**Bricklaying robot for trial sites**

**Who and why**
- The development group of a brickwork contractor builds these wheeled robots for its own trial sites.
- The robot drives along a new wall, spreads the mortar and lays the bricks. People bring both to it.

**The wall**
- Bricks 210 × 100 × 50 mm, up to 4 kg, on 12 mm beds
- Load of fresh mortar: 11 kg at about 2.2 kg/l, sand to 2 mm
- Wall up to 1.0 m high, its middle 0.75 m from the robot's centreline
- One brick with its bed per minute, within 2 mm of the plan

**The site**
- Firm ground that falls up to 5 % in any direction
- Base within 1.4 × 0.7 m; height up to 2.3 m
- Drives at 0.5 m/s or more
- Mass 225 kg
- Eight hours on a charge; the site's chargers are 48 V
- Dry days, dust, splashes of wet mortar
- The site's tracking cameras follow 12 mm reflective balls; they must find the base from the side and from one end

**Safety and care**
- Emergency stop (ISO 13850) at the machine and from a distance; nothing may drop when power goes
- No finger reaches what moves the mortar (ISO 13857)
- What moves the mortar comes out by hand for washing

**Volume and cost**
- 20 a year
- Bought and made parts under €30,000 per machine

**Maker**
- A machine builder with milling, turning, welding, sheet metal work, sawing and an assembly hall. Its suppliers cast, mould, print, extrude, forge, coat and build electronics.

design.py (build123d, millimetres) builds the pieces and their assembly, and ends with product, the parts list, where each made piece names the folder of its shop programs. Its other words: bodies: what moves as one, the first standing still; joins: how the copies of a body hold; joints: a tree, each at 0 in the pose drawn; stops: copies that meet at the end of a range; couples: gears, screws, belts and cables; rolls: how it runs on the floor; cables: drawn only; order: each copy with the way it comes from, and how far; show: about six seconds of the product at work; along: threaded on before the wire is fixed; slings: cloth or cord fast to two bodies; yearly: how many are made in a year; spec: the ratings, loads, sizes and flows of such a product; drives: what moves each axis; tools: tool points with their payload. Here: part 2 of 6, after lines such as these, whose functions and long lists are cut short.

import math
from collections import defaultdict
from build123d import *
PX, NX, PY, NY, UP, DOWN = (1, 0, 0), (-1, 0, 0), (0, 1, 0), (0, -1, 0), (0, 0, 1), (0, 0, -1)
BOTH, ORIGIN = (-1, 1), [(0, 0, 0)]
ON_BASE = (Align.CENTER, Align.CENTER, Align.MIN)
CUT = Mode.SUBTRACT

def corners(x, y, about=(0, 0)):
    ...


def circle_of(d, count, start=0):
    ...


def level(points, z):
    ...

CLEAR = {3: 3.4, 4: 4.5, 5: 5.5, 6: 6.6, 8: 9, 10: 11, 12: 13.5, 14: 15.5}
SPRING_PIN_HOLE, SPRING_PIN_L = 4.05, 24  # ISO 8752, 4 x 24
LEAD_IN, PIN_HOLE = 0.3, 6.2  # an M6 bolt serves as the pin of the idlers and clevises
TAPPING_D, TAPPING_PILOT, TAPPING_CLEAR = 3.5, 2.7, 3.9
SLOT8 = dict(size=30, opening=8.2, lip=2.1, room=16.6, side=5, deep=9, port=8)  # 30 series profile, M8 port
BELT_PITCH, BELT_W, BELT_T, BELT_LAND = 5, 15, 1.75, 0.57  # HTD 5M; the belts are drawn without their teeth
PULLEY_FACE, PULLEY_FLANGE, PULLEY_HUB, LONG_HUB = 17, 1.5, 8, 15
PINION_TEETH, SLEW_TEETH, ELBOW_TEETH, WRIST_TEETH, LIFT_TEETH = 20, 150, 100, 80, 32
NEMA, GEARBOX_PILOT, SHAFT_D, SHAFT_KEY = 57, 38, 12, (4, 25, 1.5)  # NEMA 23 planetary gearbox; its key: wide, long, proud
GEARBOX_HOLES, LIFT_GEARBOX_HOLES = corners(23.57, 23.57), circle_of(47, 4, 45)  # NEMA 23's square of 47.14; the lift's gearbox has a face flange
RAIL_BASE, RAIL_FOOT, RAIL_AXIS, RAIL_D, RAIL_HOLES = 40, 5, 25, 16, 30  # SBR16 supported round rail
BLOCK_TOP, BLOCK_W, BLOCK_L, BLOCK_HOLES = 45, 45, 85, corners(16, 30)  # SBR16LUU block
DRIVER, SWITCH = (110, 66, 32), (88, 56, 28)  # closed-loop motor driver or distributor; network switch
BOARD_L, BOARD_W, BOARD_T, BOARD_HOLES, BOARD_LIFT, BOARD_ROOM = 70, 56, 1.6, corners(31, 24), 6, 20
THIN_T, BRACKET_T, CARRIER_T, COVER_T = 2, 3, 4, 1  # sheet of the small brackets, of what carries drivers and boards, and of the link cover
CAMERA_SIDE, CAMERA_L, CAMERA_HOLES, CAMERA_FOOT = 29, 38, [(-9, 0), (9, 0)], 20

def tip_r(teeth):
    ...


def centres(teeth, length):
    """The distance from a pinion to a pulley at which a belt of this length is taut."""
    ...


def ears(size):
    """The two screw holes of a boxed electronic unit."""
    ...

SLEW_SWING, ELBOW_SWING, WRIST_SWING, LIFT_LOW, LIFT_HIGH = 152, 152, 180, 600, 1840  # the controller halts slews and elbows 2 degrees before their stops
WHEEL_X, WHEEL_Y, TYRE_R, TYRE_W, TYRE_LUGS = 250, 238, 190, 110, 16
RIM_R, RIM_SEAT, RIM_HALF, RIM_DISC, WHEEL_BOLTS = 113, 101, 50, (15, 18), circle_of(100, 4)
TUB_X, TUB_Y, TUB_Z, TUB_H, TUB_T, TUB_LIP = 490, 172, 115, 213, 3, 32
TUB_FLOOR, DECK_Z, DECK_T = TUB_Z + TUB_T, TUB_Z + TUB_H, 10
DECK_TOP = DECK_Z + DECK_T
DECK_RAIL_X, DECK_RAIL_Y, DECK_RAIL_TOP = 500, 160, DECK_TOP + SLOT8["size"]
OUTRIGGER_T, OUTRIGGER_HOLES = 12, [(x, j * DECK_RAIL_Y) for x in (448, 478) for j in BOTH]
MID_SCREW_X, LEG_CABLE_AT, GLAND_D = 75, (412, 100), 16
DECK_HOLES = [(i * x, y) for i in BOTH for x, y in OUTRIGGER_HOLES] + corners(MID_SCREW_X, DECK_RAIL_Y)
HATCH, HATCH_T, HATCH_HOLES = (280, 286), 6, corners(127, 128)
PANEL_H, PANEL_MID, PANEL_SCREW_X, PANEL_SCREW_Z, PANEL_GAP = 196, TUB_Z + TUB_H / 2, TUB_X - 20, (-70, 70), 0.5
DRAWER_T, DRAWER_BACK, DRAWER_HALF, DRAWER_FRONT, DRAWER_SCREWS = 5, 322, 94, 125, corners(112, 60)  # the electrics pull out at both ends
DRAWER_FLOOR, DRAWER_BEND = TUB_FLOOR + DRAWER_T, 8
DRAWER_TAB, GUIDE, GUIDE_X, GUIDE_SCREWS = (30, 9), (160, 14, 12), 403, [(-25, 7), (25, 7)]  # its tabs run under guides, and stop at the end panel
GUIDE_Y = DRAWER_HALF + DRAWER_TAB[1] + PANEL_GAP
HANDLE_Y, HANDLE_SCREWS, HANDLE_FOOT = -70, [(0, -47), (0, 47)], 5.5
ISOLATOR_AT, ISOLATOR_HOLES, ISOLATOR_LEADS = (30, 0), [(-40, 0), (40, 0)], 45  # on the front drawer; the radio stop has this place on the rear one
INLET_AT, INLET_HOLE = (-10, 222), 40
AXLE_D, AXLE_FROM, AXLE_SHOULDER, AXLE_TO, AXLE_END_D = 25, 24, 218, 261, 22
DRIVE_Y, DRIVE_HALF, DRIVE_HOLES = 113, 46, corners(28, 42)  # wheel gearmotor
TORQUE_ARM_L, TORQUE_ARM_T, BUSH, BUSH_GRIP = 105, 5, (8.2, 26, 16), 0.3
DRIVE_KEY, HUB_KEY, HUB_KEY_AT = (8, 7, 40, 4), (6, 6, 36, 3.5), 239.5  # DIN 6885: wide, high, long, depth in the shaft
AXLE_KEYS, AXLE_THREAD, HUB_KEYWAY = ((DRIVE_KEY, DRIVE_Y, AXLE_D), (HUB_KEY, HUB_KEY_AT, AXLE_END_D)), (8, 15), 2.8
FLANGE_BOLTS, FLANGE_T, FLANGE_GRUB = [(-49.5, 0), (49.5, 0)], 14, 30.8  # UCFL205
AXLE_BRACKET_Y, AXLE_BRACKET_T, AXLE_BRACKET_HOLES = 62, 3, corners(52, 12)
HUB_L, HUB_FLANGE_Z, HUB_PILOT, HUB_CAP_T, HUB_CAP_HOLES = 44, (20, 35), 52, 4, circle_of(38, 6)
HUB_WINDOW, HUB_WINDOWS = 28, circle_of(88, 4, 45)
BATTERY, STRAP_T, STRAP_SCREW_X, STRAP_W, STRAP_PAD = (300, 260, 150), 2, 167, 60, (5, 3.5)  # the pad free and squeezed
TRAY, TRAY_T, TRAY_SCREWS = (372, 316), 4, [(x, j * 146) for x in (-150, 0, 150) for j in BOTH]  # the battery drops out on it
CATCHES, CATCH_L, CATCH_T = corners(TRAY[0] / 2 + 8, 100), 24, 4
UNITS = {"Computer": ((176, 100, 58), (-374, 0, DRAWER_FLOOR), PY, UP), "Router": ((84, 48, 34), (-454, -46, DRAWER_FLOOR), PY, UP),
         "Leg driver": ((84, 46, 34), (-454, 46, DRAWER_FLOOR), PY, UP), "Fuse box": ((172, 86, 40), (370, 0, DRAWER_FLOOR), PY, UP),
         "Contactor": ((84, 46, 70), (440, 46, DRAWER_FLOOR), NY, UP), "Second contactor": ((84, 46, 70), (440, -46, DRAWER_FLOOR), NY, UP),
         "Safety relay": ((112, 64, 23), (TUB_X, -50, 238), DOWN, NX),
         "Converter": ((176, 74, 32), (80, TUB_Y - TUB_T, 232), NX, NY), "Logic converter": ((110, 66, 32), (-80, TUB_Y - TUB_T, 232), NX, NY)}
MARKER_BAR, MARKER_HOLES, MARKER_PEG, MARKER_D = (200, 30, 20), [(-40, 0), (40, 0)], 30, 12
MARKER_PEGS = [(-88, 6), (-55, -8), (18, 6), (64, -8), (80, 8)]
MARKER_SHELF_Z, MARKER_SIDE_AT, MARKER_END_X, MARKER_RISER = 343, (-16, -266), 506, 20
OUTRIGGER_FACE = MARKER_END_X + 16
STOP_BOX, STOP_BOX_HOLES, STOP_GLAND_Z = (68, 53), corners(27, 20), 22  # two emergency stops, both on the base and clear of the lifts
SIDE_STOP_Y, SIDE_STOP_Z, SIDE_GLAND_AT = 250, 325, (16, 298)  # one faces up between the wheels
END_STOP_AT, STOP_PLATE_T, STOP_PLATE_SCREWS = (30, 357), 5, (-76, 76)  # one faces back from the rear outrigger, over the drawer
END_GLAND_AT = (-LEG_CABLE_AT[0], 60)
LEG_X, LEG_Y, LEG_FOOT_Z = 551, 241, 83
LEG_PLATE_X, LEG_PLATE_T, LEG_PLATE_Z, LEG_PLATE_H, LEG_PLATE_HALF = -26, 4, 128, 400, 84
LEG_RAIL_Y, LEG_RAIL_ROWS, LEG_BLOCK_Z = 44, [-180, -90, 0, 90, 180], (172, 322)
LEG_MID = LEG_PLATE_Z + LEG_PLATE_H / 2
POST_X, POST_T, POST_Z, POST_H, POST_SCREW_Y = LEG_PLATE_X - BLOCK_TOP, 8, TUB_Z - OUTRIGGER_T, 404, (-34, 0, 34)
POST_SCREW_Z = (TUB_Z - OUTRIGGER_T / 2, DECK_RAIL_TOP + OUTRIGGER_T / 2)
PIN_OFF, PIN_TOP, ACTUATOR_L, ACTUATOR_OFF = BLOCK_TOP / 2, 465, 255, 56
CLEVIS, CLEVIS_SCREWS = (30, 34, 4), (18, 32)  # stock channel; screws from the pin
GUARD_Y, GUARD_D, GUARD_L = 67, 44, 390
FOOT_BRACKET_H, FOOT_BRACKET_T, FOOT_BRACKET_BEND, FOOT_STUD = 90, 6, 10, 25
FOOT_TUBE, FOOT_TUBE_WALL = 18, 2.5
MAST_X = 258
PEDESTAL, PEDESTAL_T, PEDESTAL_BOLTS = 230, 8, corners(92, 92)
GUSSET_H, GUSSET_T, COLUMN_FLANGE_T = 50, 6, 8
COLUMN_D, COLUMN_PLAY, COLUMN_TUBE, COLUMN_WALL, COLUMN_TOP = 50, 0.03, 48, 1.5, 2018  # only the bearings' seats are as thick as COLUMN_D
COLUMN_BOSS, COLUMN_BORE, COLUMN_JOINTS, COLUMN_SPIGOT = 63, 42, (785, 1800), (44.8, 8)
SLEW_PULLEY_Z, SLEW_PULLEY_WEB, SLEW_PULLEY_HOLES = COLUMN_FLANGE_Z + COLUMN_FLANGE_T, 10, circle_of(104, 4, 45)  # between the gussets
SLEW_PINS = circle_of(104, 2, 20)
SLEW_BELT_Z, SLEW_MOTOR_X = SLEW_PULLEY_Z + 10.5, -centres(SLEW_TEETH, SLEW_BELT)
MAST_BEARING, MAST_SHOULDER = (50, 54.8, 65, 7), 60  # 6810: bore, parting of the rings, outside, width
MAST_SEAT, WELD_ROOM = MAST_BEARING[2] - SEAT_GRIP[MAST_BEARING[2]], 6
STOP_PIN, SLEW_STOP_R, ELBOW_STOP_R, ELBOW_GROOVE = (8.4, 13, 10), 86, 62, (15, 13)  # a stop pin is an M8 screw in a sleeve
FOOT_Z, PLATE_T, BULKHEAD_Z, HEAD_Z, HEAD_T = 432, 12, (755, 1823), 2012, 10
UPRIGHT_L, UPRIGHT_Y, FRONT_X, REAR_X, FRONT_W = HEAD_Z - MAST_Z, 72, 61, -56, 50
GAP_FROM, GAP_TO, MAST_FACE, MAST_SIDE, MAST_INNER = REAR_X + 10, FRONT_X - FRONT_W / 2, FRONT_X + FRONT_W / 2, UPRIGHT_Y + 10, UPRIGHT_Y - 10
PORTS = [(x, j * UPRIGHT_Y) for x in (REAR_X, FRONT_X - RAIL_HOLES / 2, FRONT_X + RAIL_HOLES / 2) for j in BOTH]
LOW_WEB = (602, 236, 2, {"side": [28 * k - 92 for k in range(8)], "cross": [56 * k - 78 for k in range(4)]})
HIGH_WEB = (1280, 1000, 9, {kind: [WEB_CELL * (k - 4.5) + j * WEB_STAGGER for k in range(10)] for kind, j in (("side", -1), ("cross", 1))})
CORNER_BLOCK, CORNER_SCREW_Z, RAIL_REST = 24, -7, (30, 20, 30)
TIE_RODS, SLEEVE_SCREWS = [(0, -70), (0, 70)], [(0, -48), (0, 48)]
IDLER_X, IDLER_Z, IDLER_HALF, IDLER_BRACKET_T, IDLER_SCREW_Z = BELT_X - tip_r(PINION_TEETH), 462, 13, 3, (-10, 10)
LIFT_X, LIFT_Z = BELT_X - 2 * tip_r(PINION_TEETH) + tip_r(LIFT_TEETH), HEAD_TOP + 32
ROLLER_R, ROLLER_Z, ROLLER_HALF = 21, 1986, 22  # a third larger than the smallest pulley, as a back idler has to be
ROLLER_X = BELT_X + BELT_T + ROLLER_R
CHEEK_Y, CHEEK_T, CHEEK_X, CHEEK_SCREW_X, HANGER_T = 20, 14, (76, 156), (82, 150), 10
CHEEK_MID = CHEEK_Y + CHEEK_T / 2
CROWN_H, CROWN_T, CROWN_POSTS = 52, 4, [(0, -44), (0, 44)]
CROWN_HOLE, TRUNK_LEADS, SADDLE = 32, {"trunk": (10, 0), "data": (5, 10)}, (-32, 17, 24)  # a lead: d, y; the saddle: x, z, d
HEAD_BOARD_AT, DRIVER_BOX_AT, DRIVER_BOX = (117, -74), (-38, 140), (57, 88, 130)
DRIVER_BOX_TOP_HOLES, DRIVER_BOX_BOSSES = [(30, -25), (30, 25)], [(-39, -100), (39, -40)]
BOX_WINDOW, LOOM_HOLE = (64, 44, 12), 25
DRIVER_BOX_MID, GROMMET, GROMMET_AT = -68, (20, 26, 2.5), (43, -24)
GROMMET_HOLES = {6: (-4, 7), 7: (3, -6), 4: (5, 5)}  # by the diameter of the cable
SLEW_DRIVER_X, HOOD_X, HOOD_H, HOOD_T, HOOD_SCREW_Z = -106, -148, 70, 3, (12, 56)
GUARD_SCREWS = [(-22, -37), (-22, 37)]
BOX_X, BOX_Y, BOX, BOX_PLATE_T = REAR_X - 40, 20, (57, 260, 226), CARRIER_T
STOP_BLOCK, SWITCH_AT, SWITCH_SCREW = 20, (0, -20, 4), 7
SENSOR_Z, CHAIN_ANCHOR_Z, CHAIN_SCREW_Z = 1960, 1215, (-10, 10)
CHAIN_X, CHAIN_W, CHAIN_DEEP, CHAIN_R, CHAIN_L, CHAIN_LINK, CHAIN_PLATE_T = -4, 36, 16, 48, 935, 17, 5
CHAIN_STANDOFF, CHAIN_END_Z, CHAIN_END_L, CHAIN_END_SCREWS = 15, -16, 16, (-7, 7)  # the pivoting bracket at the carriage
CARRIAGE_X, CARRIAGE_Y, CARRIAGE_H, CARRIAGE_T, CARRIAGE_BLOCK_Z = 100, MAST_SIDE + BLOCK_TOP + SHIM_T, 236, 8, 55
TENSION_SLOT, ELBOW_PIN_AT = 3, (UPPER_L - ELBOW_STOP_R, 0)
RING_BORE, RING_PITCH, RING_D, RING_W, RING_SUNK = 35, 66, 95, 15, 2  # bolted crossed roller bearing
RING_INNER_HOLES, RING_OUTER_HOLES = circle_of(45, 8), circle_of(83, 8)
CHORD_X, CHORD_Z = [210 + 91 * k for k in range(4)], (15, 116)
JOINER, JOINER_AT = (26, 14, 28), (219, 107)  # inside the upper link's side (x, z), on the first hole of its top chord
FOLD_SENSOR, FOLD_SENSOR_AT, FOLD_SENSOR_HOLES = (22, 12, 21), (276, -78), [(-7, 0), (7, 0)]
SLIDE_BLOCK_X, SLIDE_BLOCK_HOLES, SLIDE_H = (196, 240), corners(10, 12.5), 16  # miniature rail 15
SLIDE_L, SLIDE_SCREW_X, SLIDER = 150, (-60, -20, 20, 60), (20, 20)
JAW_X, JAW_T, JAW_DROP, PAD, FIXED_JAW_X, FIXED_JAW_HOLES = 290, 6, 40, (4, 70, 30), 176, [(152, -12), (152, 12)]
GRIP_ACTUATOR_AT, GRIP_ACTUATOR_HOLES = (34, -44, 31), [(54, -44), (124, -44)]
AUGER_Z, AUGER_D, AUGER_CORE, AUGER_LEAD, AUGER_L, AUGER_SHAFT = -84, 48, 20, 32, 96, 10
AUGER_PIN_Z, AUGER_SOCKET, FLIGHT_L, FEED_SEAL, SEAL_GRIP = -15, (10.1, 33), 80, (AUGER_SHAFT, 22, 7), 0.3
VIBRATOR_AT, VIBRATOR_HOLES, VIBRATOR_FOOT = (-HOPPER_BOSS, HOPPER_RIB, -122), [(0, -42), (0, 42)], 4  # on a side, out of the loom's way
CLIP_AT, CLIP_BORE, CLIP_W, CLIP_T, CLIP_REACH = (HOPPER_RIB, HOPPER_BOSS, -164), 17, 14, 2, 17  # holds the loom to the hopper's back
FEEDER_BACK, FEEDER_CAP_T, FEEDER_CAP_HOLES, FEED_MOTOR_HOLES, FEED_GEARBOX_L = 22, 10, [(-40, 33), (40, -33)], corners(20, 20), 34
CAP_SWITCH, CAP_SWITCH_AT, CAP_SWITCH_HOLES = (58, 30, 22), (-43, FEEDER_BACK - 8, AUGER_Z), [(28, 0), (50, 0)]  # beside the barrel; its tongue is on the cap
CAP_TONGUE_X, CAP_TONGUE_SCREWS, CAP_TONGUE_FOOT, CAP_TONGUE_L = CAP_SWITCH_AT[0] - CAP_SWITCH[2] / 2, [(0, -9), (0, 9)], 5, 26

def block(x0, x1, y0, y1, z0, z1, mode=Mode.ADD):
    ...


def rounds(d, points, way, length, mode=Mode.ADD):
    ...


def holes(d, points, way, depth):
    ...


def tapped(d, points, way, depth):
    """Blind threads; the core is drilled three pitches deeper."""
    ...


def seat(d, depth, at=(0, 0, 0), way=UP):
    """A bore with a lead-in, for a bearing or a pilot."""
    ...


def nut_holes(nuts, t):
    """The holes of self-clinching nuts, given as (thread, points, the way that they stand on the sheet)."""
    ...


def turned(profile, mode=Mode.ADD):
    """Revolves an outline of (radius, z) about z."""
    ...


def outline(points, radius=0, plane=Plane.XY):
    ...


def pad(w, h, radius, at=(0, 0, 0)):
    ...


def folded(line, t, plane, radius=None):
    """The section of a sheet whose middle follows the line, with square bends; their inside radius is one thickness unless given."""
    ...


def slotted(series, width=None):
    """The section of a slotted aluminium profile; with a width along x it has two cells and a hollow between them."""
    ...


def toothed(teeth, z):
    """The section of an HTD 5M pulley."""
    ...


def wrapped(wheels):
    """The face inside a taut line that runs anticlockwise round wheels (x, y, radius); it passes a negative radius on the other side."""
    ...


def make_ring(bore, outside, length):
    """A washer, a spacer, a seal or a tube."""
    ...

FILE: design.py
def make_stock_pulley(teeth, bore=SHAFT_D + 0.02, hub=PULLEY_HUB):
    """The belt's middle lies on z = 0, the hub below."""
    half = PULLEY_FACE / 2
    with BuildPart() as pulley:
        extrude(toothed(teeth, -half), PULLEY_FACE)
        rounds(2 * tip_r(teeth) + 5, [(0, 0, half), (0, 0, -half - PULLEY_FLANGE)], UP, PULLEY_FLANGE)
        if hub:
            rounds(24, [(0, 0, -half - PULLEY_FLANGE)], DOWN, hub)
            holes(4, [(0, 0, -half - PULLEY_FLANGE - PULLEY_HUB / 2)], PX, 12)
            block(-SHAFT_KEY[0] / 2, SHAFT_KEY[0] / 2, 0, SHAFT_D / 2 + SHAFT_KEY[2] + 0.3, -30, 30, CUT)
        holes(bore, [(0, 0, -30)], UP, 60)
    return pulley.part


def make_roller():
    half, r = PULLEY_FACE / 2, ROLLER_R
    with BuildPart() as roller:
        turned([(6.03, -half - 3), (r + 2, -half - 3), (r + 2, -half - 1), (r, -half), (r, half), (r + 2, half + 1), (r + 2, half + 3), (6.03, half + 3)])
    return roller.part


def make_idler_core(half):
    """The inner rings and spacers of an idler, which the axle bolt clamps."""
    with BuildPart() as core:
        turned([(3.1, -half), (8, -half), (8, -11.6), (6, -11.6), (6, 11.6), (8, 11.6), (8, half), (3.1, half)])
    return core.part


def make_belt(wheels):
    with BuildPart() as belt:
        extrude(wrapped([(x, y, r + BELT_T) for x, y, r in wheels]), BELT_W / 2, both=True)
        extrude(wrapped(wheels), BELT_W, both=True, mode=CUT)
    return belt.part


def make_joint_belt(teeth, length):
    return make_belt([(0, 0, tip_r(teeth)), (-centres(teeth, length), 0, tip_r(PINION_TEETH))])


def make_lift_belt():
    # Both ends lie in the carriage's clamps; drawn as one loop
    return make_belt([(IDLER_X, IDLER_Z, tip_r(PINION_TEETH)), (ROLLER_X, ROLLER_Z, -ROLLER_R - BELT_T), (LIFT_X, LIFT_Z, tip_r(LIFT_TEETH))])


def make_outer_ring():
    r, mid = RING_PITCH / 2 + 0.05, RING_W / 2
    with BuildPart() as ring:
        turned([(r, 0), (RING_D / 2, 0), (RING_D / 2, RING_W - 0.7), (RING_D / 2 - 0.7, RING_W), (r, RING_W), (r, mid + 4), (r + 4, mid), (r, mid - 4)])
        holes(CLEAR[4], level(RING_OUTER_HOLES, 0), UP, RING_W)
        holes(8, level(RING_OUTER_HOLES, 0), UP, 4.4)
    return ring.part


def make_inner_ring():
    r, mid = RING_PITCH / 2, RING_W / 2
    with BuildPart() as ring:
        turned([(RING_BORE / 2, 0), (r, 0), (r, mid - 4), (r + 4, mid), (r, mid + 4), (r, RING_W), (RING_BORE / 2, RING_W)])
        holes(4, level(RING_INNER_HOLES, 0), UP, RING_W)
    return ring.part


def chain_line(lift):
    """The energy chain's middle line as (y, z): down from its anchor, round the bend, straight to the pivot on the carriage, and through that bracket."""
    fixed = (MAST_SIDE + CHAIN_PLATE_T + CHAIN_DEEP / 2, CHAIN_ANCHOR_Z + 20)
    pivot = (CARRIAGE_Y + CARRIAGE_T + CHAIN_STANDOFF + CHAIN_PLATE_T + CHAIN_DEEP / 2, lift + CHAIN_END_Z - CHAIN_END_L / 2)
    y, low = fixed[0] + CHAIN_R, 0
    for _ in range(20):
        straight = math.sqrt(math.dist((y, low), pivot) ** 2 - CHAIN_R ** 2)
        wrap = math.pi + math.atan2(pivot[1] - low, pivot[0] - y) - math.atan2(straight, CHAIN_R)
        low += (fixed[1] - low + CHAIN_R * wrap + straight - CHAIN_L) / 2
    bend = [(y - CHAIN_R * math.cos(a), low - CHAIN_R * math.sin(a)) for a in (wrap * k / 10 for k in range(11))]
    return [fixed, *bend, pivot, (pivot[0], pivot[1] + CHAIN_END_L)]


def make_energy_chain(lift):
    line = [Vector(p) for p in chain_line(lift)]
    ways = [(b - a).normalized() for a, b in zip(line, line[1:])]
    lefts = [Vector(-w.Y, w.X) for w in ways]
    shifts = [s * (CHAIN_DEEP / 2) for s in (lefts[0], *((a + b) / (1 + a.dot(b)) for a, b in zip(lefts, lefts[1:])), lefts[-1])]
    side = [p + s for p, s in zip(line, shifts)] + [p - s for p, s in zip(line, shifts)][::-1]
    rungs = []
    for a, b, way, left in zip(line, line[1:], ways, lefts):
        count = max(1, round((b - a).length / CHAIN_LINK))
        for middle in (a + (b - a) * ((k + 0.5) / count) for k in range(count)):
            rungs += [[middle + way * u + left * (j * v) for u, v in ((-3.5, 5.5), (3.5, 5.5), (3.5, 7.5), (-3.5, 7.5))] for j in BOTH]
    with BuildPart() as chain:
        for x in (-CHAIN_W / 2, CHAIN_W / 2 - 4):
            extrude(outline(side, 0, Plane.YZ.offset(x)), 4, dir=PX)
        extrude([f for rung in rungs for f in outline(rung, 0, Plane.YZ).faces()], CHAIN_W / 2 - 2, both=True)
        for (y, z, _), long, screws in ((line[0], 40, [(0, k) for k in CHAIN_SCREW_Z]), (line[-1], CHAIN_END_L, [(x, 0) for x in CHAIN_END_SCREWS])):  # end brackets
            block(-CHAIN_W / 2, CHAIN_W / 2, y - CHAIN_DEEP / 2, y - 6, z - long, z)
            block(4 - CHAIN_W / 2, CHAIN_W / 2 - 4, y - 6, y + CHAIN_DEEP, z - long - 2, z, CUT)
            holes(CLEAR[4], [(x, y - CHAIN_DEEP / 2, z - long / 2 + k) for x, k in screws], PY, 4)
    return chain.part


def make_proximity_switch():
    with BuildPart() as switch:
        extrude(pad(24, 15, 2), 8)
        holes(TAPPING_CLEAR, [(SWITCH_SCREW, 0, 0)], UP, 8)
        holes(7, [(SWITCH_SCREW, 0, 8)], DOWN, 3)
    return switch.part


def make_fold_sensor():
    """Screwed on by its back; it looks along z."""
    wide, deep, high = FOLD_SENSOR
    with BuildPart() as sensor:
        extrude(pad(wide, deep, 2), high)
        holes(CLEAR[3], level(FOLD_SENSOR_HOLES, 0), UP, high)
        holes(6, [(0, 0, high)], DOWN, 0.5)  # lens
    return sensor.part


def joiner_screw():
    return CHORD_X[0] - JOINER_AT[0], 0, CHORD_Z[1] - JOINER_AT[1]


def make_cable_joiner():
    """Its back lies on y = 0; the plugs enter from below."""
    wide, deep, high = JOINER
    with BuildPart() as joiner:
        block(-wide / 2, wide / 2, 0, deep, -high / 2, high / 2)
        chamfer(joiner.edges().filter_by(Axis.Z).group_by(Axis.Y)[-1], 1)
        holes(6.5, [(x, deep / 2, -high / 2) for x in (-8, 0, 8)], UP, 8)
        holes(4, [joiner_screw()], PY, 8)
    return joiner.part


def make_loom_clip():
    """A P-clip whose tab lies on z = 0; the loom runs through it along y."""
    r, t = CLIP_BORE / 2 + CLIP_T, CLIP_T
    with BuildPart() as clip:
        rounds(2 * r, [(CLIP_REACH, -CLIP_W / 2, r)], PY, CLIP_W)
        block(-CLIP_W / 2, CLIP_REACH, -CLIP_W / 2, CLIP_W / 2, 0, t)
        fillet(clip.edges().filter_by(Axis.Z).group_by(Axis.X)[0], 4)
        holes(CLIP_BORE, [(CLIP_REACH, -CLIP_W / 2, r)], PY, CLIP_W)
        holes(CLEAR[5], ORIGIN, UP, t)
    return clip.part


def make_camera():
    """Screwed on by its back or by its foot, at -y; it looks along z."""
    with BuildPart() as camera:
        extrude(pad(CAMERA_SIDE, CAMERA_SIDE, 3), CAMERA_L - 6)
        turned([(0, CAMERA_L - 6), (12, CAMERA_L - 6), (12, CAMERA_L), (10, CAMERA_L), (8, CAMERA_L - 3), (0, CAMERA_L - 3)])
        holes(4, level(CAMERA_HOLES, 0), UP, 9)
        holes(4, [(x, -CAMERA_SIDE / 2, CAMERA_FOOT) for x, _ in CAMERA_HOLES], PY, 9)
    return camera.part


def make_range_sensor():
    with BuildPart() as sensor:
        extrude(pad(44, 24, 3), 20)
        extrude(pad(14, 24, 3, (15, 0, 20)), 12)
        holes(4, level(CAMERA_HOLES, 0), UP, 9)
    return sensor.part


def slide_section(play):
    half = [(7.5 + play, -play), (7.5 + play, 4.5), (6.3 + play, 5.8), (6.3 + play, 6.8), (7.5 + play, 8), (7.5 + play, 10 + play)]
    return outline(half + [(-y, z) for y, z in half[::-1]], 0, Plane.YZ)


def make_slide_rail():
    with BuildPart() as rail:
        extrude(slide_section(0), SLIDE_L / 2, both=True)
        holes(CLEAR[3], [(x, 0, 10) for x in SLIDE_SCREW_X], DOWN, 10)
        holes(6, [(x, 0, 10) for x in SLIDE_SCREW_X], DOWN, 4.5)
    return rail.part


def make_slide_block():
    with BuildPart() as runner:
        block(-21, 21, -16, 16, 4, SLIDE_H)
        extrude(slide_section(0.05), 21, both=True, mode=CUT)
        holes(3, level(SLIDE_BLOCK_HOLES, SLIDE_H), DOWN, 5)
    return runner.part


def make_grip_actuator():
    """In-line screw actuator along x, on a foot."""
    x0, y0, high = GRIP_ACTUATOR_AT
    with BuildPart() as case:
        rounds(43, [(0, 0, 0)], PX, 110)
        rounds(46, [(x, 0, 0) for x in (8, 36, 92)], PX, 10)
        block(6, 104, -12, 12, -high, -15)
        rounds(22, [(110, 0, 0)], PX, 120)
        holes(12.1, [(230, 0, 0)], NX, 100)
        holes(5, [(x - x0, y - y0, -high) for x, y in GRIP_ACTUATOR_HOLES], UP, 10)
    return case.part


def make_grip_rod():
    end = JAW_X - GRIP_ACTUATOR_AT[0]
    with BuildPart() as rod:
        rounds(12, [(end, 0, 0)], NX, 100)
        holes(6, [(end, 0, 0)], NX, 14)
    return rod.part


def make_feed_gearbox():
    """Worm gearbox whose shaft points to -z."""
    with BuildPart() as gearbox:
        extrude(pad(52, 52, 6), FEED_GEARBOX_L)
        holes(AUGER_SHAFT + 0.06, [(0, 0, 0)], UP, 20.5)
        holes(CLEAR[4], level(FEED_MOTOR_HOLES, 0), UP, FEED_GEARBOX_L)
    return gearbox.part


def make_feed_motor():
    with BuildPart() as motor:
        rounds(36, [(26, 0, 18)], PX, 48)
        fillet(motor.edges().group_by(Axis.X)[-1], 3)
    return motor.part


def make_feed_shaft():
    with BuildPart() as shaft:
        rounds(AUGER_SHAFT, [(0, 0, 20)], DOWN, 70)
        holes(SPRING_PIN_HOLE, [(-AUGER_SHAFT, 0, AUGER_PIN_Z - FEEDER_CAP_T)], PX, 2 * AUGER_SHAFT)
    return shaft.part


def make_auger_flight():
    with BuildPart() as flight:
        with BuildSketch(Plane.XY.offset(-AUGER_L), mode=Mode.PRIVATE) as blade:
            Circle(AUGER_D / 2)
            Circle(AUGER_CORE / 2 + 0.05, mode=CUT)
            Polygon((0, 0), (15, AUGER_D), (-15, AUGER_D), align=None, mode=Mode.INTERSECT)
        half_turn = Solid.extrude_linear_with_rotation(blade.sketch.face(), (0, 0, 0), (0, 0, AUGER_LEAD / 2), 180)
        add([Pos(0, 0, k * AUGER_LEAD / 2) * Rot(0, 0, 180 * k) * half_turn for k in range(2 * FLIGHT_L // AUGER_LEAD)])
    return flight.part


def make_vibrator():
    """Its foot lies on z = 0, its shaft along y."""
    with BuildPart() as vibrator:
        rounds(36, [(0, -35, 21)], PY, 70)
        fillet(vibrator.edges().filter_by(GeomType.CIRCLE), 4)
        extrude(pad(28, 98, 6), VIBRATOR_FOOT)
        block(-12, 12, -20, 20, 0, 14)
        holes(CLEAR[5], level(VIBRATOR_HOLES, 0), UP, VIBRATOR_FOOT)
    return vibrator.part


def make_cap_switch():
    """Its back lies on z = 0; the tongue enters at x = 0."""
    long, wide, high = CAP_SWITCH
    with BuildPart() as switch:
        block(0, long, -wide / 2, wide / 2, 0, high)
        chamfer(switch.edges().group_by(Axis.Z)[-1], 1)
        block(-1, 20, -6, 6, high / 2 - 2, high / 2 + 2, CUT)
        holes(CLEAR[5], level(CAP_SWITCH_HOLES, 0), UP, high)
    return switch.part


def make_cap_tongue():
    """Its foot hangs from z = 0."""
    with BuildPart() as tongue:
        block(-10, 10, -14, 14, -CAP_TONGUE_FOOT, 0)
        block(-1.5, 1.5, -5, 5, -CAP_TONGUE_L, 0)
        holes(4, level(CAP_TONGUE_SCREWS, 0), DOWN, CAP_TONGUE_FOOT)
    return tongue.part


def make_cable_gland(d, bore):
    r, flats = d / 2, 0.7 * d
    with BuildPart() as gland:
        with BuildSketch():
            RegularPolygon(r + 1.5, 6, major_radius=False)
        extrude(amount=flats)
        turned([(0, flats), (r + 1, flats), (r, flats + 4), (r - 2, flats + 6), (0, flats + 6)])
        rounds(d, ORIGIN, DOWN, 8)
        holes(bore, [(0, 0, -8)], UP, flats + 14)
    return gland.part


def make_gland_nut():
    with BuildPart() as nut:
        with BuildSketch():
            RegularPolygon(11, 6, major_radius=False)
            Circle(GLAND_D / 2, mode=CUT)
        extrude(amount=5)
    return nut.part


def grommet_body(wide, long, corner, wall):
    """Fills a hole from z = 0 up; its flange lies below the wall and its lip snaps over the top."""
    for more, z0, z1 in ((4, -1.5, 0), (0, 0, wall), (1.4, wall, wall + 1.5)):
        if wide == long:
            rounds(wide + more, [(0, 0, z0)], UP, z1 - z0)
        else:
            extrude(pad(wide + more, long + more, corner + more / 2, (0, 0, z0)), z1 - z0)


def make_box_grommet():
    wide, long, corner = BOX_WINDOW
    with BuildPart() as ring:
        grommet_body(wide, long, corner, BOX_PLATE_T)
        extrude(pad(wide - 5, long - 5, corner - 2.5), 2 * BOX_PLATE_T, both=True, mode=CUT)
    return ring.part


def make_loom_grommet(hole, wall):
    with BuildPart() as ring:
        grommet_body(hole, hole, 0, wall)
        holes(hole - 6, [(0, 0, -2)], UP, wall + 4)
    return ring.part


def make_crown_grommet():
    with BuildPart() as grommet:
        grommet_body(CROWN_HOLE, CROWN_HOLE, 0, CROWN_T)
        for d, y in TRUNK_LEADS.values():
            holes(d, [(0, y, -2)], UP, CROWN_T + 4)
    return grommet.part


def make_driver_grommet():
    wide, long, wall = GROMMET
    with BuildPart() as grommet:
        grommet_body(wide, long, 3, wall)
        for d, (x, y) in GROMMET_HOLES.items():
            holes(d, [(x, y, -2)], UP, wall + 4)
    return grommet.part


# ================================================================ base
def unit_place(name):
    _, at, along, facing = UNITS[name]
    return Plane(at, along, facing).location


def unit_holes(name):
    return [(unit_place(name) * Pos(p)).position for p in ears(UNITS[name][0])]


def units_in(i):
    """The boxed units of the rear drawer (-1), the tub's wall (0) or the front drawer (1)."""
    return [name for name, (_, (x, _, _), _, _) in UNITS.items() if int(x / DRAWER_BACK) == i]


TUB_NUTS = [(6, level(DECK_HOLES, TUB_H - TUB_T), DOWN), (6, level([(i * x, y) for i in BOTH for x, y in OUTRIGGER_HOLES] + TRAY_SCREWS + CATCHES, TUB_T), UP)]
PANEL_NUTS = [(6, [(PANEL_SCREW_X - TUB_X, j * (TUB_Y - 2 * TUB_T), z) for z in PANEL_SCREW_Z], (0, -j, 0)) for j in BOTH] + [(6, [(-TUB_T, y, z) for y, z in DRAWER_SCREWS], NX)]
AXLE_BRACKET_NUTS = [(6, level(AXLE_BRACKET_HOLES, AXLE_BRACKET_T), UP)]
STRAP_NUTS = [(6, [(i * STRAP_SCREW_X, 0, STRAP_T) for i in BOTH], UP)]


def make_tub():
    y, top, axle = TUB_Y - TUB_T / 2, TUB_H - TUB_T / 2, TYRE_R - TUB_Z
    line = [(TUB_LIP - TUB_Y, top), (-y, top), (-y, TUB_T / 2), (y, TUB_T / 2), (y, top), (TUB_Y - TUB_LIP, top)]
    across = lambda points: [(x, -TUB_Y, z) for x, z in points]
    with BuildPart() as tub:
        extrude(folded(line, TUB_T, Plane.YZ), TUB_X, both=True)
        with BuildSketch():  # the battery's window
            RectangleRounded(BATTERY[0] + 4, BATTERY[1] + 4, 8)
            RectangleRounded(2 * STRAP_SCREW_X + 22, STRAP_W + 4, 2)
        extrude(amount=TUB_T, mode=CUT)
        for i in BOTH:
            holes(45, across([(i * WHEEL_X, axle)]), PY, 2 * TUB_Y)
            holes(CLEAR[14], across([(i * WHEEL_X + x, axle) for x, _ in FLANGE_BOLTS]), PY, 2 * TUB_Y)
            holes(CLEAR[8], across([(i * WHEEL_X, axle + TORQUE_ARM_L)]), PY, 2 * TUB_Y)
            holes(CLEAR[6], across([(i * PANEL_SCREW_X, TUB_H / 2 + z) for z in PANEL_SCREW_Z]), PY, 2 * TUB_Y)
            holes(CLEAR[6], [(i * WHEEL_X + x, y, 0) for x, y in AXLE_BRACKET_HOLES], UP, TUB_T)
        holes(TAPPING_CLEAR, [(*p, 0) for x, y in GUIDE_SCREWS for p in corners(GUIDE_X + x, GUIDE_Y + y)], UP, TUB_T)
        holes(CLEAR[4], [p - (0, 0, TUB_Z) for name in units_in(0) for p in unit_holes(name)], PY, TUB_T)
        holes(INLET_HOLE + 0.5, across([(INLET_AT[0], INLET_AT[1] - TUB_Z)]), PY, TUB_T)
        holes(GLAND_D + 0.5, [(SIDE_GLAND_AT[0], TUB_Y, SIDE_GLAND_AT[1] - TUB_Z)], NY, TUB_T)
        nut_holes(TUB_NUTS, TUB_T)
    return tub.part


def make_end_panel():
    """Its outer face lies on x = 0 and fills the tub from the floor to the deck; the drawer passes under its header."""
    y, inside, flat, gap = TUB_Y - 1.5 * TUB_T, TUB_H / 2 - TUB_T - PANEL_GAP, TUB_Y - 3 * TUB_T - 1, DRAWER_HALF + 1
    with BuildPart() as panel:
        extrude(folded([(-34, -y), (-TUB_T / 2, -y), (-TUB_T / 2, y), (-34, y)], TUB_T, Plane.XY), PANEL_H / 2, both=True)
        block(-TUB_T, 0, -flat, flat, -inside, inside)
        block(-TUB_T, 0, TUB_LIP + 1 - TUB_Y, TUB_Y - TUB_LIP - 1, 0, inside + TUB_T)
        extrude(outline([(-gap, -PANEL_H), (gap, -PANEL_H), (gap, 76), (-gap, 76)], 6, Plane.YZ), TUB_T, both=True, mode=CUT)
        nut_holes(PANEL_NUTS, TUB_T)
    return panel.part


def make_drawer(i):
    """Floor and front in one; x is measured from the middle of the base, z from the ground."""
    t, top, face = DRAWER_T, PANEL_MID + PANEL_H / 2, lambda points: [(TUB_X, y, PANEL_MID + z) for y, z in points]
    with BuildPart() as drawer:
        extrude(folded([(DRAWER_BACK, TUB_FLOOR + t / 2), (TUB_X + t / 2, TUB_FLOOR + t / 2), (TUB_X + t / 2, top)], t, Plane.XZ, DRAWER_BEND), DRAWER_HALF, both=True)
        block(TUB_X, TUB_X + t, -DRAWER_FRONT, DRAWER_FRONT, TUB_FLOOR + 3 * t, top)
        block(DRAWER_BACK, DRAWER_BACK + DRAWER_TAB[0], -DRAWER_HALF - DRAWER_TAB[1], DRAWER_HALF + DRAWER_TAB[1], TUB_FLOOR, DRAWER_FLOOR)
        for name in units_in(i):
            holes(4, [(i * x, i * y, z) for x, y, z in unit_holes(name)], DOWN if UNITS[name][3] == UP else PX, t)
        extrude(pad(56, 130, 8, (DRAWER_BACK + 50, 0, TUB_FLOOR)), t, mode=CUT)  # lightening window
        holes(CLEAR[6], face(DRAWER_SCREWS), PX, t)
        holes(5, face([(HANDLE_Y, z) for _, z in HANDLE_SCREWS]), PX, t)
        holes(30, face([(ISOLATOR_AT[0], ISOLATOR_AT[1] + ISOLATOR_LEADS)]), PX, t)
        holes(CLEAR[5], face([(ISOLATOR_AT[0] + y, ISOLATOR_AT[1] + z) for y, z in ISOLATOR_HOLES]), PX, t)
    return drawer.part


def make_front_drawer():
    return make_drawer(1)


def make_rear_drawer():
    return make_drawer(-1)


def make_drawer_guide():
    """Its lip, at -y, holds the drawer's tab down."""
    long, wide, high = GUIDE
    with BuildPart() as guide:
        block(-long / 2, long / 2, -DRAWER_TAB[1], wide, 0, high)
        mouth = [(long / 2, -1), (long / 2, DRAWER_T + 2), (long / 2 - 5, DRAWER_T + PANEL_GAP)]
        extrude(outline(mouth + [(-x, z) for x, z in mouth[::-1]], 0, Plane.XZ), DRAWER_TAB[1], dir=NY, mode=CUT)
        holes(TAPPING_PILOT, level(GUIDE_SCREWS, 0), UP, high)
    return guide.part


def make_battery_tray():
    with BuildPart() as tray:
        extrude(pad(*TRAY, 12), -TRAY_T)
        holes(CLEAR[6], level(TRAY_SCREWS + [(i * STRAP_SCREW_X, 0) for i in BOTH], 0), DOWN, TRAY_T)
    return tray.part


def make_tray_catch():
    """Turned under the tray, it carries the battery while the tray's screws are out."""
    with BuildPart() as catch:
        with BuildSketch():
            with Locations((CATCH_L / 2, 0)):
                SlotCenterToCenter(CATCH_L, 18)
        extrude(amount=-CATCH_T)
        holes(CLEAR[6], ORIGIN, DOWN, CATCH_T)
    return catch.part


def make_deck():
    with BuildPart() as deck:
        with BuildSketch():
            RectangleRounded(2 * TUB_X, 2 * TUB_Y, 4)
            RectangleRounded(HATCH[0] - 56, HATCH[1] - 56, 15, mode=CUT)
            with Locations((-MAST_X, 0), (MAST_X, 0)):
                RectangleRounded(140, 140, 30, mode=CUT)
        extrude(amount=DECK_T)
        holes(CLEAR[6], level(DECK_HOLES, 0), UP, DECK_T)
        holes(10, [(i * MAST_X + x, y, 0) for i in BOTH for x, y in PEDESTAL_BOLTS], UP, DECK_T)
        holes(5, level(HATCH_HOLES, 0), UP, DECK_T)
        holes(GLAND_D, level([*corners(*LEG_CABLE_AT), END_GLAND_AT], 0), UP, DECK_T)
    return deck.part


def make_hatch():
    with BuildPart() as hatch:
        extrude(pad(*HATCH, 6), HATCH_T)
        holes(CLEAR[6], level(HATCH_HOLES, 0), UP, HATCH_T)
    return hatch.part


def make_deck_rail():
    """Runs along z."""
    with BuildPart() as rail:
        extrude(slotted(SLOT8), DECK_RAIL_X, both=True)
        holes(CLEAR[6], [(-SLOT8["size"] / 2, 0, x) for x, y in DECK_HOLES if y > 0], PX, SLOT8["size"])
    return rail.part


def leg_place(i, j):
    return Location((i * LEG_X, j * LEG_Y), math.degrees(math.atan2(j, i)))


def make_outrigger():
    """Joins the posts of two legs; x is measured from the middle of the base."""
    at = lambda j, x, y, z=0: (leg_place(1, j) * Pos(x, y, z)).position
    back = POST_X - POST_T
    side = [(OUTRIGGER_FACE, at(1, back, -50).Y - 4), at(1, back, -50), at(1, back, 50), (436, at(1, back, 50).Y - 20)]
    side = [tuple(p)[:2] for p in side]
    with BuildPart() as plate:
        extrude(outline(side + [(x, -y) for x, y in side[::-1]], 2), OUTRIGGER_T, dir=UP)
        holes(CLEAR[6], level(OUTRIGGER_HOLES, 0), UP, OUTRIGGER_T)
        holes(5, [(MARKER_END_X, y, 0) for y, _ in MARKER_HOLES], UP, OUTRIGGER_T)
        tapped(5, [(OUTRIGGER_FACE, y, OUTRIGGER_T / 2) for y in STOP_PLATE_SCREWS], NX, 13)
        for j in BOTH:
            extrude(pad(42, 116, 14, (473, j * 66, 0)), OUTRIGGER_T, mode=CUT)
            tapped(6, [at(j, back, y, OUTRIGGER_T / 2) for y in POST_SCREW_Y], (-1, -j, 0), 15)
    return plate.part


def make_axle_bracket():
    y, t, axle = AXLE_BRACKET_Y + AXLE_BRACKET_T / 2, AXLE_BRACKET_T, TYRE_R - TUB_FLOOR
    with BuildPart() as bracket:
        extrude(folded([(-y, axle + 36), (-y, t / 2), (y, t / 2), (y, axle + 36)], t, Plane.YZ), 70, both=True)
        extrude(pad(72, 90, 12), t, mode=CUT)
        holes(40, [(0, -y - t, axle)], PY, 2 * (y + t))
        for i in BOTH:
            extrude(outline([(24 * i, axle + 36), (70 * i, axle + 36), (70 * i, axle + 16)], 0, Plane.XZ), y + t, both=True, mode=CUT)
        extrude(outline([(-36, 16), (36, 16), (36, 38), (-36, 38)], 8, Plane.XZ), y + t, both=True, mode=CUT)
        holes(CLEAR[14], [(x, -y - t, axle) for x, _ in FLANGE_BOLTS], PY, 2 * (y + t))
        nut_holes(AXLE_BRACKET_NUTS, t)
    return bracket.part

def make_torque_arm():
    """The gearmotor floats on its axle, and only this arm, along y, keeps it from turning. Its waist clears the bearing's bolts."""
    (x, y), eye = DRIVE_HOLES[-1], BUSH[1] / 2 + 8
    half = [(x + 10, -y - 10), (x + 10, 10 - y), (x + 4, 20 - y), (x + 4, y - 20), (x + 10, y - 10), (x + 10, y + 10), (eye, TORQUE_ARM_L + 9), (9, TORQUE_ARM_L + eye)]
    with BuildPart() as arm:
        extrude(outline(half + [(-u, v) for u, v in half[::-1]], 5), TORQUE_ARM_T, dir=UP)
        holes(40, ORIGIN, UP, TORQUE_ARM_T)
        holes(CLEAR[8], level(DRIVE_HOLES, 0), UP, TORQUE_ARM_T)
        holes(BUSH[1] - BUSH_GRIP, [(0, TORQUE_ARM_L, 0)], UP, TORQUE_ARM_T)
    return arm.part


def make_axle():
    """z is measured from the middle of the base."""
    r, end = AXLE_D / 2 - 0.01, AXLE_END_D / 2 - 0.01
    with BuildPart() as axle:
        turned([(0, AXLE_FROM), (r - 1, AXLE_FROM), (r, AXLE_FROM + 1), (r, AXLE_SHOULDER), (end, AXLE_SHOULDER), (end, AXLE_TO - 1), (end - 1, AXLE_TO), (0, AXLE_TO)])
        tapped(AXLE_THREAD[0], [(0, 0, AXLE_TO)], DOWN, AXLE_THREAD[1])
        for (wide, _, long, deep), z, d in AXLE_KEYS:
            with BuildSketch(Plane.XZ.offset(d / 2 - deep)):
                with Locations((0, z)):
                    SlotOverall(long, wide, rotation=90)
            extrude(amount=deep, mode=CUT)
    return axle.part


def make_wheel_hub():
    (back, face), bore, pilot = HUB_FLANGE_Z, AXLE_END_D / 2, HUB_PILOT / 2
    with BuildPart() as hub:
        turned([(bore, 0.5), (bore + 0.5, 0), (23, 0), (23, back), (62, back), (62, face), (pilot, face), (pilot, HUB_L - 1), (pilot - 1, HUB_L), (bore, HUB_L)])
        block(-HUB_KEY[0] / 2, HUB_KEY[0] / 2, -bore - HUB_KEYWAY, 0, 0, HUB_L, CUT)
        holes(10, level(WHEEL_BOLTS, face), DOWN, face - back)
        holes(HUB_WINDOW, level(HUB_WINDOWS, face), DOWN, face - back)
        tapped(5, level(HUB_CAP_HOLES, HUB_L), DOWN, 10)
    return hub.part


def make_hub_cap():
    with BuildPart() as cap:
        rounds(HUB_PILOT, [(0, 0, 0)], UP, HUB_CAP_T)
        holes(CLEAR[8], [(0, 0, 0)], UP, HUB_CAP_T)
        holes(CLEAR[5], level(HUB_CAP_HOLES, 0), UP, HUB_CAP_T)
    return cap.part


def make_battery_strap():
    x, t, top = BATTERY[0] / 2 + 1.2 + STRAP_T / 2, STRAP_T, BATTERY[2] + STRAP_PAD[1] + STRAP_T / 2
    half = [(STRAP_SCREW_X + 9, t / 2), (x, t / 2), (x, top)]
    with BuildPart() as strap:
        extrude(folded(half + [(-u, z) for u, z in half[::-1]], t, Plane.XZ), STRAP_W / 2, both=True)
        nut_holes(STRAP_NUTS, t)
    return strap.part


def make_marker_bracket():
    """Lies on the deck rail, at y = z = 0, and reaches out between the wheels."""
    t, half, shelf = BRACKET_T, SLOT8["size"] / 2, MARKER_SHELF_Z - DECK_RAIL_TOP
    reach = MARKER_SIDE_AT[1] + DECK_RAIL_Y
    line = [(half, t / 2), (-half - 2 - t / 2, t / 2), (-half - 2 - t / 2, shelf - t / 2), (reach - 14, shelf - t / 2)]
    with BuildPart() as bracket:
        extrude(folded(line, t, Plane.YZ.offset(-112)), 198, dir=PX)
        for x0, x1 in ((-120, MARKER_SIDE_AT[0] - 56), (MARKER_SIDE_AT[0] + 56, 90)):
            block(x0, x1, reach - 20, -half - 20, shelf - 5, 0, CUT)
        holes(CLEAR[6], [(i * MID_SCREW_X, 0, 0) for i in BOTH], UP, t)
        holes(CLEAR[5], [(MARKER_SIDE_AT[0] + x, reach, shelf) for x, _ in MARKER_HOLES], DOWN, t)
    return bracket.part


def make_stop_shelf():
    """Lies on the deck rail, at y = z = 0, and reaches out between the wheels."""
    t, half, shelf, reach = BRACKET_T, SLOT8["size"] / 2, SIDE_STOP_Z - DECK_RAIL_TOP, SIDE_STOP_Y - DECK_RAIL_Y
    line = [(-half, t / 2), (half + 2 + t / 2, t / 2), (half + 2 + t / 2, shelf - t / 2), (reach + STOP_BOX[0] / 2, shelf - t / 2)]
    with BuildPart() as bracket:
        extrude(folded(line, t, Plane.YZ), MID_SCREW_X + 11, both=True)
        for i in BOTH:
            block(i * 50, i * 2 * MID_SCREW_X, half, 2 * reach, shelf - t, -14, CUT)
        fillet(bracket.edges().filter_by(Axis.Z).group_by(Axis.Y)[-1], 10)
        holes(CLEAR[6], [(i * MID_SCREW_X, 0, 0) for i in BOTH], UP, t)
        holes(CLEAR[4], [(y, reach + x, shelf) for x, y in STOP_BOX_HOLES], DOWN, t)
    return bracket.part


def end_stop_screws():
    """On the stop plate, from the middle of its box."""
    y, z = END_STOP_AT
    return [(u - y, DECK_RAIL_TOP + OUTRIGGER_T / 2 - z) for u in STOP_PLATE_SCREWS]


def make_stop_plate():
    """Carries a stop box, at the origin, on an outrigger's edge; y points up."""
    side, ((left, z), (right, _)) = STOP_BOX[0], end_stop_screws()
    with BuildPart() as plate:
        with BuildSketch():
            RectangleRounded(side, side, 6)
            with Locations(((left + right) / 2, z)):
                SlotCenterToCenter(right - left, 16)
        extrude(amount=STOP_PLATE_T)
        holes(CLEAR[4], [(y, x, 0) for x, y in STOP_BOX_HOLES], UP, STOP_PLATE_T)
        holes(CLEAR[5], level(end_stop_screws(), 0), UP, STOP_PLATE_T)
    return plate.part


def make_marker_bar():
    high = MARKER_BAR[2]
    with BuildPart() as bar:
        Box(*MARKER_BAR, align=ON_BASE)
        tapped(4, level(MARKER_PEGS, high), DOWN, 10)
        holes(CLEAR[5], level(MARKER_HOLES, 0), UP, high)
    return bar.part


# ================================================================ legs: flat pieces lie with y across the leg, z up
def leg_block_holes():
    return [(j * LEG_RAIL_Y + y, middle + z) for j in BOTH for middle in LEG_BLOCK_Z for y, z in BLOCK_HOLES]


def leg_rail_holes():
    return [(j * LEG_RAIL_Y + k * RAIL_HOLES / 2, LEG_MID + z) for j in BOTH for k in BOTH for z in LEG_RAIL_ROWS]


def make_leg_post():
    top, waist = POST_Z + POST_H, POST_SCREW_Z[1] + 20
    half = [(50, POST_Z), (68, POST_Z + 25), (68, waist - 28), (50, waist), (50, top)]
    with BuildPart() as post:
        extrude(outline(half + [(-y, z) for y, z in half[::-1]], 6, Plane.YZ), POST_T, dir=NX)
        with BuildSketch(Plane.YZ):  # lightening window
            with Locations((0, sum(LEG_BLOCK_Z) / 2)):
                SlotOverall(210, 36, rotation=90)
        extrude(amount=-POST_T, mode=CUT)
        holes(CLEAR[6], [(0, y, z) for y in POST_SCREW_Y for z in POST_SCREW_Z], NX, POST_T)
        holes(CLEAR[5], [(0, y, z) for y, z in leg_block_holes()], NX, POST_T)
        holes(CLEAR[5], [(0, 0, PIN_TOP + z) for z in CLEVIS_SCREWS], NX, POST_T)
    return post.part


def make_leg_plate():
    top = LEG_PLATE_Z + LEG_PLATE_H
    half = [(LEG_PLATE_HALF, LEG_PLATE_Z + 6), (LEG_PLATE_HALF, top - 6), (GUARD_Y, top - 6), (GUARD_Y, top), (23, top), (23, PIN_TOP - 150)]
    half = [(GUARD_Y, LEG_PLATE_Z), (GUARD_Y, LEG_PLATE_Z + 6)] + half
    with BuildPart() as plate:
        extrude(outline(half + [(-y, z) for y, z in half[::-1]], 2, Plane.YZ), LEG_PLATE_T, dir=PX)
        holes(CLEAR[5], [(0, y, z) for y, z in leg_rail_holes()] + [(0, 0, PIN_TOP - ACTUATOR_L - z) for z in CLEVIS_SCREWS], PX, LEG_PLATE_T)
    return plate.part


def make_clevis():
    """A length of channel along z, its back on x = 0; the pin is at z = 0."""
    wide, high, wall = CLEVIS
    with BuildPart() as clevis:
        block(0, high, -wide / 2, wide / 2, -12, 40)
        block(wall, high, wall - wide / 2, wide / 2 - wall, -12, 40, CUT)
        holes(PIN_HOLE, [(PIN_OFF, -wide / 2, 0)], PY, wide)
        holes(CLEAR[5], [(0, 0, z) for z in CLEVIS_SCREWS], PX, wall)
    return clevis.part


def make_foot_bracket():
    """Its back lies on x = 0, its lower tab on z = 0."""
    t, stud = FOOT_BRACKET_T, FOOT_STUD
    line = [(stud + 16, t / 2), (t / 2, t / 2), (t / 2, FOOT_BRACKET_H - t / 2), (stud + 16, FOOT_BRACKET_H - t / 2)]
    with BuildPart() as bracket:
        extrude(folded(line, t, Plane.XZ, FOOT_BRACKET_BEND), 16, both=True)
        holes(CLEAR[12], [(stud, 0, 0)], UP, FOOT_BRACKET_H)
        holes(5, [(0, 0, PIN_TOP - ACTUATOR_L - z - LEG_PLATE_Z) for z in CLEVIS_SCREWS], PX, t)
    return bracket.part


def make_foot_spacer():
    """Stands between the bracket's tabs and takes the squeeze of the foot's two nuts, up to 43 kN."""
    return make_ring(FOOT_TUBE - 2 * FOOT_TUBE_WALL, FOOT_TUBE, FOOT_BRACKET_H - 2 * FOOT_BRACKET_T)


def guard_section():
    """Foam edge profile whose slot, along +y, takes the leg plate."""
    r = GUARD_D / 2
    with BuildSketch(mode=Mode.PRIVATE) as section:
        Polygon((-r, 0), (r, 0), (r, GUARD_D), (-r, GUARD_D), align=None)
        fillet(section.vertices().group_by(Axis.Y)[-1], r - 3)
        Rectangle(LEG_PLATE_T, 2 * (LEG_PLATE_HALF - GUARD_Y + 0.5), mode=CUT)
    return section.sketch


def make_leg_guard():
    with BuildPart() as guard:
        extrude(guard_section(), GUARD_L / 2, both=True)
    return guard.part


# ================================================================ pedestal
def make_pedestal_plate():
    with BuildPart() as plate:
        extrude(pad(PEDESTAL, PEDESTAL, 8), PEDESTAL_T)
        holes(COLUMN_BOSS + 0.3, [(0, 0, 0)], UP, PEDESTAL_T)
        holes(CLEAR[10], level(PEDESTAL_BOLTS, 0), UP, PEDESTAL_T)
    return plate.part


def make_gusset():
    r = COLUMN_BOSS / 2
    with BuildPart() as gusset:
        extrude(outline([(r, 6), (r + 6, 0), (100, 0), (100, 5), (58, GUSSET_H), (r, GUSSET_H)], 0, Plane.XZ), GUSSET_T / 2, both=True)
    return gusset.part


def make_column_flange():
    """Its lug carries the slew's buffer."""
    with BuildPart() as flange:
        with BuildSketch():
            Circle(62)
            with Locations((SLEW_STOP_R / 2, 0)):
                SlotCenterToCenter(SLEW_STOP_R, 28)
        extrude(amount=COLUMN_FLANGE_T)
        holes(COLUMN_BOSS + 0.3, [(0, 0, 0)], UP, COLUMN_FLANGE_T)
        holes(8, [(SLEW_STOP_R, 0, 0)], UP, COLUMN_FLANGE_T)
        holes(6, level(SLEW_PULLEY_HOLES, 0), UP, COLUMN_FLANGE_T)
        holes(SPRING_PIN_HOLE, level(SLEW_PINS, 0), UP, COLUMN_FLANGE_T)
    return flange.part


def column_seat(low, high):
    """The outline of a bearing's seat, with a cone at each end that leads the bearing on."""
    tube, land = COLUMN_TUBE / 2, (COLUMN_D - COLUMN_PLAY) / 2
    return [(tube, low - 4), (land, low), (land, high), (tube, high + 4)]


def make_column_foot():
    """Takes the crane's 230 N m: a swing of the slew changes the stress at the flange's weld by 23 MPa, under its fatigue limit of 29."""
    (spigot, long), boss, bore, joint, wide = COLUMN_SPIGOT, COLUMN_BOSS / 2, COLUMN_BORE / 2, COLUMN_JOINTS[0], MAST_BEARING[3]
    seats = column_seat(FOOT_Z, FOOT_Z + wide + 3)[1:] + column_seat(BULKHEAD_Z[0] - 3, BULKHEAD_Z[0] + wide + 6)
    with BuildPart() as foot:
        turned([(bore, DECK_TOP + 2), (bore + 2, DECK_TOP), (boss, DECK_TOP), (boss, FOOT_Z - 8), (27.2, FOOT_Z - 3), (27.2, FOOT_Z), *seats,
                (COLUMN_TUBE / 2, joint), (spigot / 2, joint), (spigot / 2, joint + long - 0.5), (spigot / 2 - 0.5, joint + long), (bore, joint + long)])
    return foot.part


def make_column():
    return make_ring(COLUMN_TUBE - 2 * COLUMN_WALL, COLUMN_TUBE, COLUMN_JOINTS[1] - COLUMN_JOINTS[0])


def make_column_head():
    """Its seat takes the top bearing and the collar."""
    (spigot, long), tube, bore, joint = COLUMN_SPIGOT, COLUMN_TUBE / 2, COLUMN_BORE / 2, COLUMN_JOINTS[1]
    with BuildPart() as head:
        turned([(bore, joint - long), (spigot / 2 - 0.5, joint - long), (spigot / 2, joint - long + 0.5), (spigot / 2, joint), (tube, joint),
                *column_seat(BULKHEAD_Z[1] - 5, BULKHEAD_Z[1] + 29), (tube, COLUMN_TOP - 1), (tube - 1, COLUMN_TOP), (bore, COLUMN_TOP)])
    return head.part


def make_column_collar():
    """Keeps the mast from lifting off: its nose reaches down into the bulkhead, and is set just clear of the top bearing's inner ring."""
    r, nose = COLUMN_D / 2 + 0.03, PLATE_T - MAST_BEARING[3] + 1
    with BuildPart() as collar:
        turned([(r + 0.5, 0), (27.2, 0), (27.2, nose), (32, nose), (32, nose + 13.5), (31.5, nose + 14), (r, nose + 14), (r, 0.5)])
        holes(6, [(0, -32, nose + 7)], PY, 64)
    return collar.part


def make_slew_pulley():
    r, belt, top = tip_r(SLEW_TEETH), SLEW_BELT_Z - SLEW_PULLEY_Z, FOOT_Z - SLEW_PULLEY_Z - 2
    with BuildPart() as pulley:
        extrude(toothed(SLEW_TEETH, 0), belt + PULLEY_FACE / 2)
        turned([(0, belt + PULLEY_FACE / 2), (r + 1, belt + PULLEY_FACE / 2), (r + 5, top - 4), (r + 5, top), (0, top)])
        holes(2 * r - 13, [(0, 0, SLEW_PULLEY_WEB)], UP, top)
        turned([(66, SLEW_PULLEY_WEB), (70, 6), (r - 6.5, 6), (r - 6.5, SLEW_PULLEY_WEB)], CUT)  # the stop pins run here
        holes(COLUMN_BOSS + 2 * WELD_ROOM, [(0, 0, 0)], UP, top)
        holes(CLEAR[6], level(SLEW_PULLEY_HOLES, 0), UP, top)
        holes(SPRING_PIN_HOLE, level(SLEW_PINS, 0), UP, top)
        holes(36, level(circle_of(2 * SLEW_STOP_R, 8), 0), UP, top)
    return pulley.part


# ================================================================ mast
def bearing_seat():
    holes(MAST_SHOULDER, [(0, 0, 0)], UP, PLATE_T)
    seat(MAST_SEAT, MAST_BEARING[3])


def motor_slots(x, t):
    """A gearbox's pilot and screws slide in these to tighten its belt."""
    with BuildSketch(mode=Mode.PRIVATE) as slots:
        with Locations((x, 0)):
            SlotCenterToCenter(TENSION_SLOT, GEARBOX_PILOT + 0.3)
            with Locations(*GEARBOX_HOLES):
                SlotCenterToCenter(TENSION_SLOT, CLEAR[5])
    extrude(slots.sketch, t, mode=CUT)


def slew_stop_pins():
    """They meet the buffer at the two ends of the slew."""
    a = math.radians(SLEW_SWING) + 2 * math.asin((BUSH[1] + STOP_PIN[1]) / 4 / SLEW_STOP_R)
    return [(SLEW_STOP_R * math.cos(a), -j * SLEW_STOP_R * math.sin(a)) for j in BOTH]


def make_foot_plate():
    side = MAST_SIDE + HOOD_T
    half = [(MAST_FACE - 8, 13), (MAST_FACE, 13), (MAST_FACE, side), (HOOD_X, side), (HOOD_X - 22, 46), (SLEW_MOTOR_X - 38, 46)]
    with BuildPart() as plate:
        extrude(outline(half + [(x, -y) for x, y in half[::-1]], 3), PLATE_T, dir=UP)
        bearing_seat()
        motor_slots(SLEW_MOTOR_X, PLATE_T)
        holes(CLEAR[5], level(PORTS, 0), UP, PLATE_T)
        holes(CLEAR[6], level(TIE_RODS, 0), UP, PLATE_T)
        holes(8, level(slew_stop_pins(), 0), UP, PLATE_T)
        holes(4, [(SLEW_DRIVER_X, y, 0) for y, _ in ears(DRIVER)], UP, PLATE_T)
        holes(TAPPING_CLEAR, [(SLEW_MOTOR_X + x, y, 0) for x, y in GUARD_SCREWS], UP, PLATE_T)
    return plate.part


def make_bulkhead():
    with BuildPart() as plate:
        with BuildSketch():
            with Locations(((GAP_FROM + GAP_TO) / 2, 0)):
                RectangleRounded(GAP_TO - GAP_FROM, 2 * MAST_SIDE, 1)
            RectangleRounded(2 * GAP_TO + 16, 2 * MAST_INNER - 4, 4)
        extrude(amount=PLATE_T)
        bearing_seat()
        holes(CLEAR[6], level(TIE_RODS + SLEEVE_SCREWS, 0), UP, PLATE_T)
        for x, way in ((GAP_FROM, PX), (GAP_TO, NX)):
            tapped(5, [(x, j * UPRIGHT_Y, PLATE_T / 2) for j in BOTH], way, 12)
    return plate.part


def make_corner_block():
    """Props a bulkhead, at z = 0, against an upright, at x = 0."""
    s = CORNER_BLOCK
    with BuildPart() as corner:
        extrude(outline([(0, 0), (0, -s), (4, -s), (s, -4), (s, 0)], 0, Plane.XZ), PLATE_T / 2, both=True)
        tapped(5, [(0, 0, CORNER_SCREW_Z)], PX, 12)
    return corner.part


def make_rail_rest():
    """The end of the datum rail stands on it, at z = 0."""
    wide, deep, high = RAIL_REST
    with BuildPart() as rest:
        block(-wide / 2, wide / 2, -deep, 0, -high, 0)
        holes(CLEAR[5], [(0, 0, -high / 2)], NY, deep)
    return rest.part


def head_board_holes():
    return [(HEAD_BOARD_AT[0] + y, HEAD_BOARD_AT[1] + x) for x, y in BOARD_HOLES]


def make_head_plate():
    (bx, by), (deep, wide, _), rear, front = DRIVER_BOX_AT, DRIVER_BOX, REAR_X - 10, CHEEK_X[1] + 2
    edge = [(rear, -MAST_SIDE), (MAST_FACE, -MAST_SIDE), (MAST_FACE, -112), (front, -112), (front, 40), (MAST_FACE + 4, MAST_SIDE), (bx + deep, MAST_SIDE),
            (bx + deep, by + wide / 2), (bx, by + wide / 2), (bx, MAST_SIDE), (rear, MAST_SIDE)]
    with BuildPart() as plate:
        extrude(outline(edge, 3), HEAD_T, dir=UP)
        extrude(pad(62, 24, 3, (LIFT_X, 0, 0)), HEAD_T, mode=CUT)  # the belt passes here
        holes(66, [(0, 0, 0)], UP, HEAD_T)
        holes(CLEAR[5], level(PORTS + [(x, j * CHEEK_MID) for x in CHEEK_SCREW_X for j in BOTH], 0), UP, HEAD_T)
        holes(CLEAR[4], [(bx + x, by + y, 0) for x, y in DRIVER_BOX_TOP_HOLES], UP, HEAD_T)
        holes(4, level(CROWN_POSTS, 0), UP, HEAD_T)
        holes(3, level(head_board_holes(), 0), UP, HEAD_T)
    return plate.part


def web_screw_heights(kind):
    return [mid + z for mid, _, _, rows in (LOW_WEB, HIGH_WEB) for z in rows[kind]]
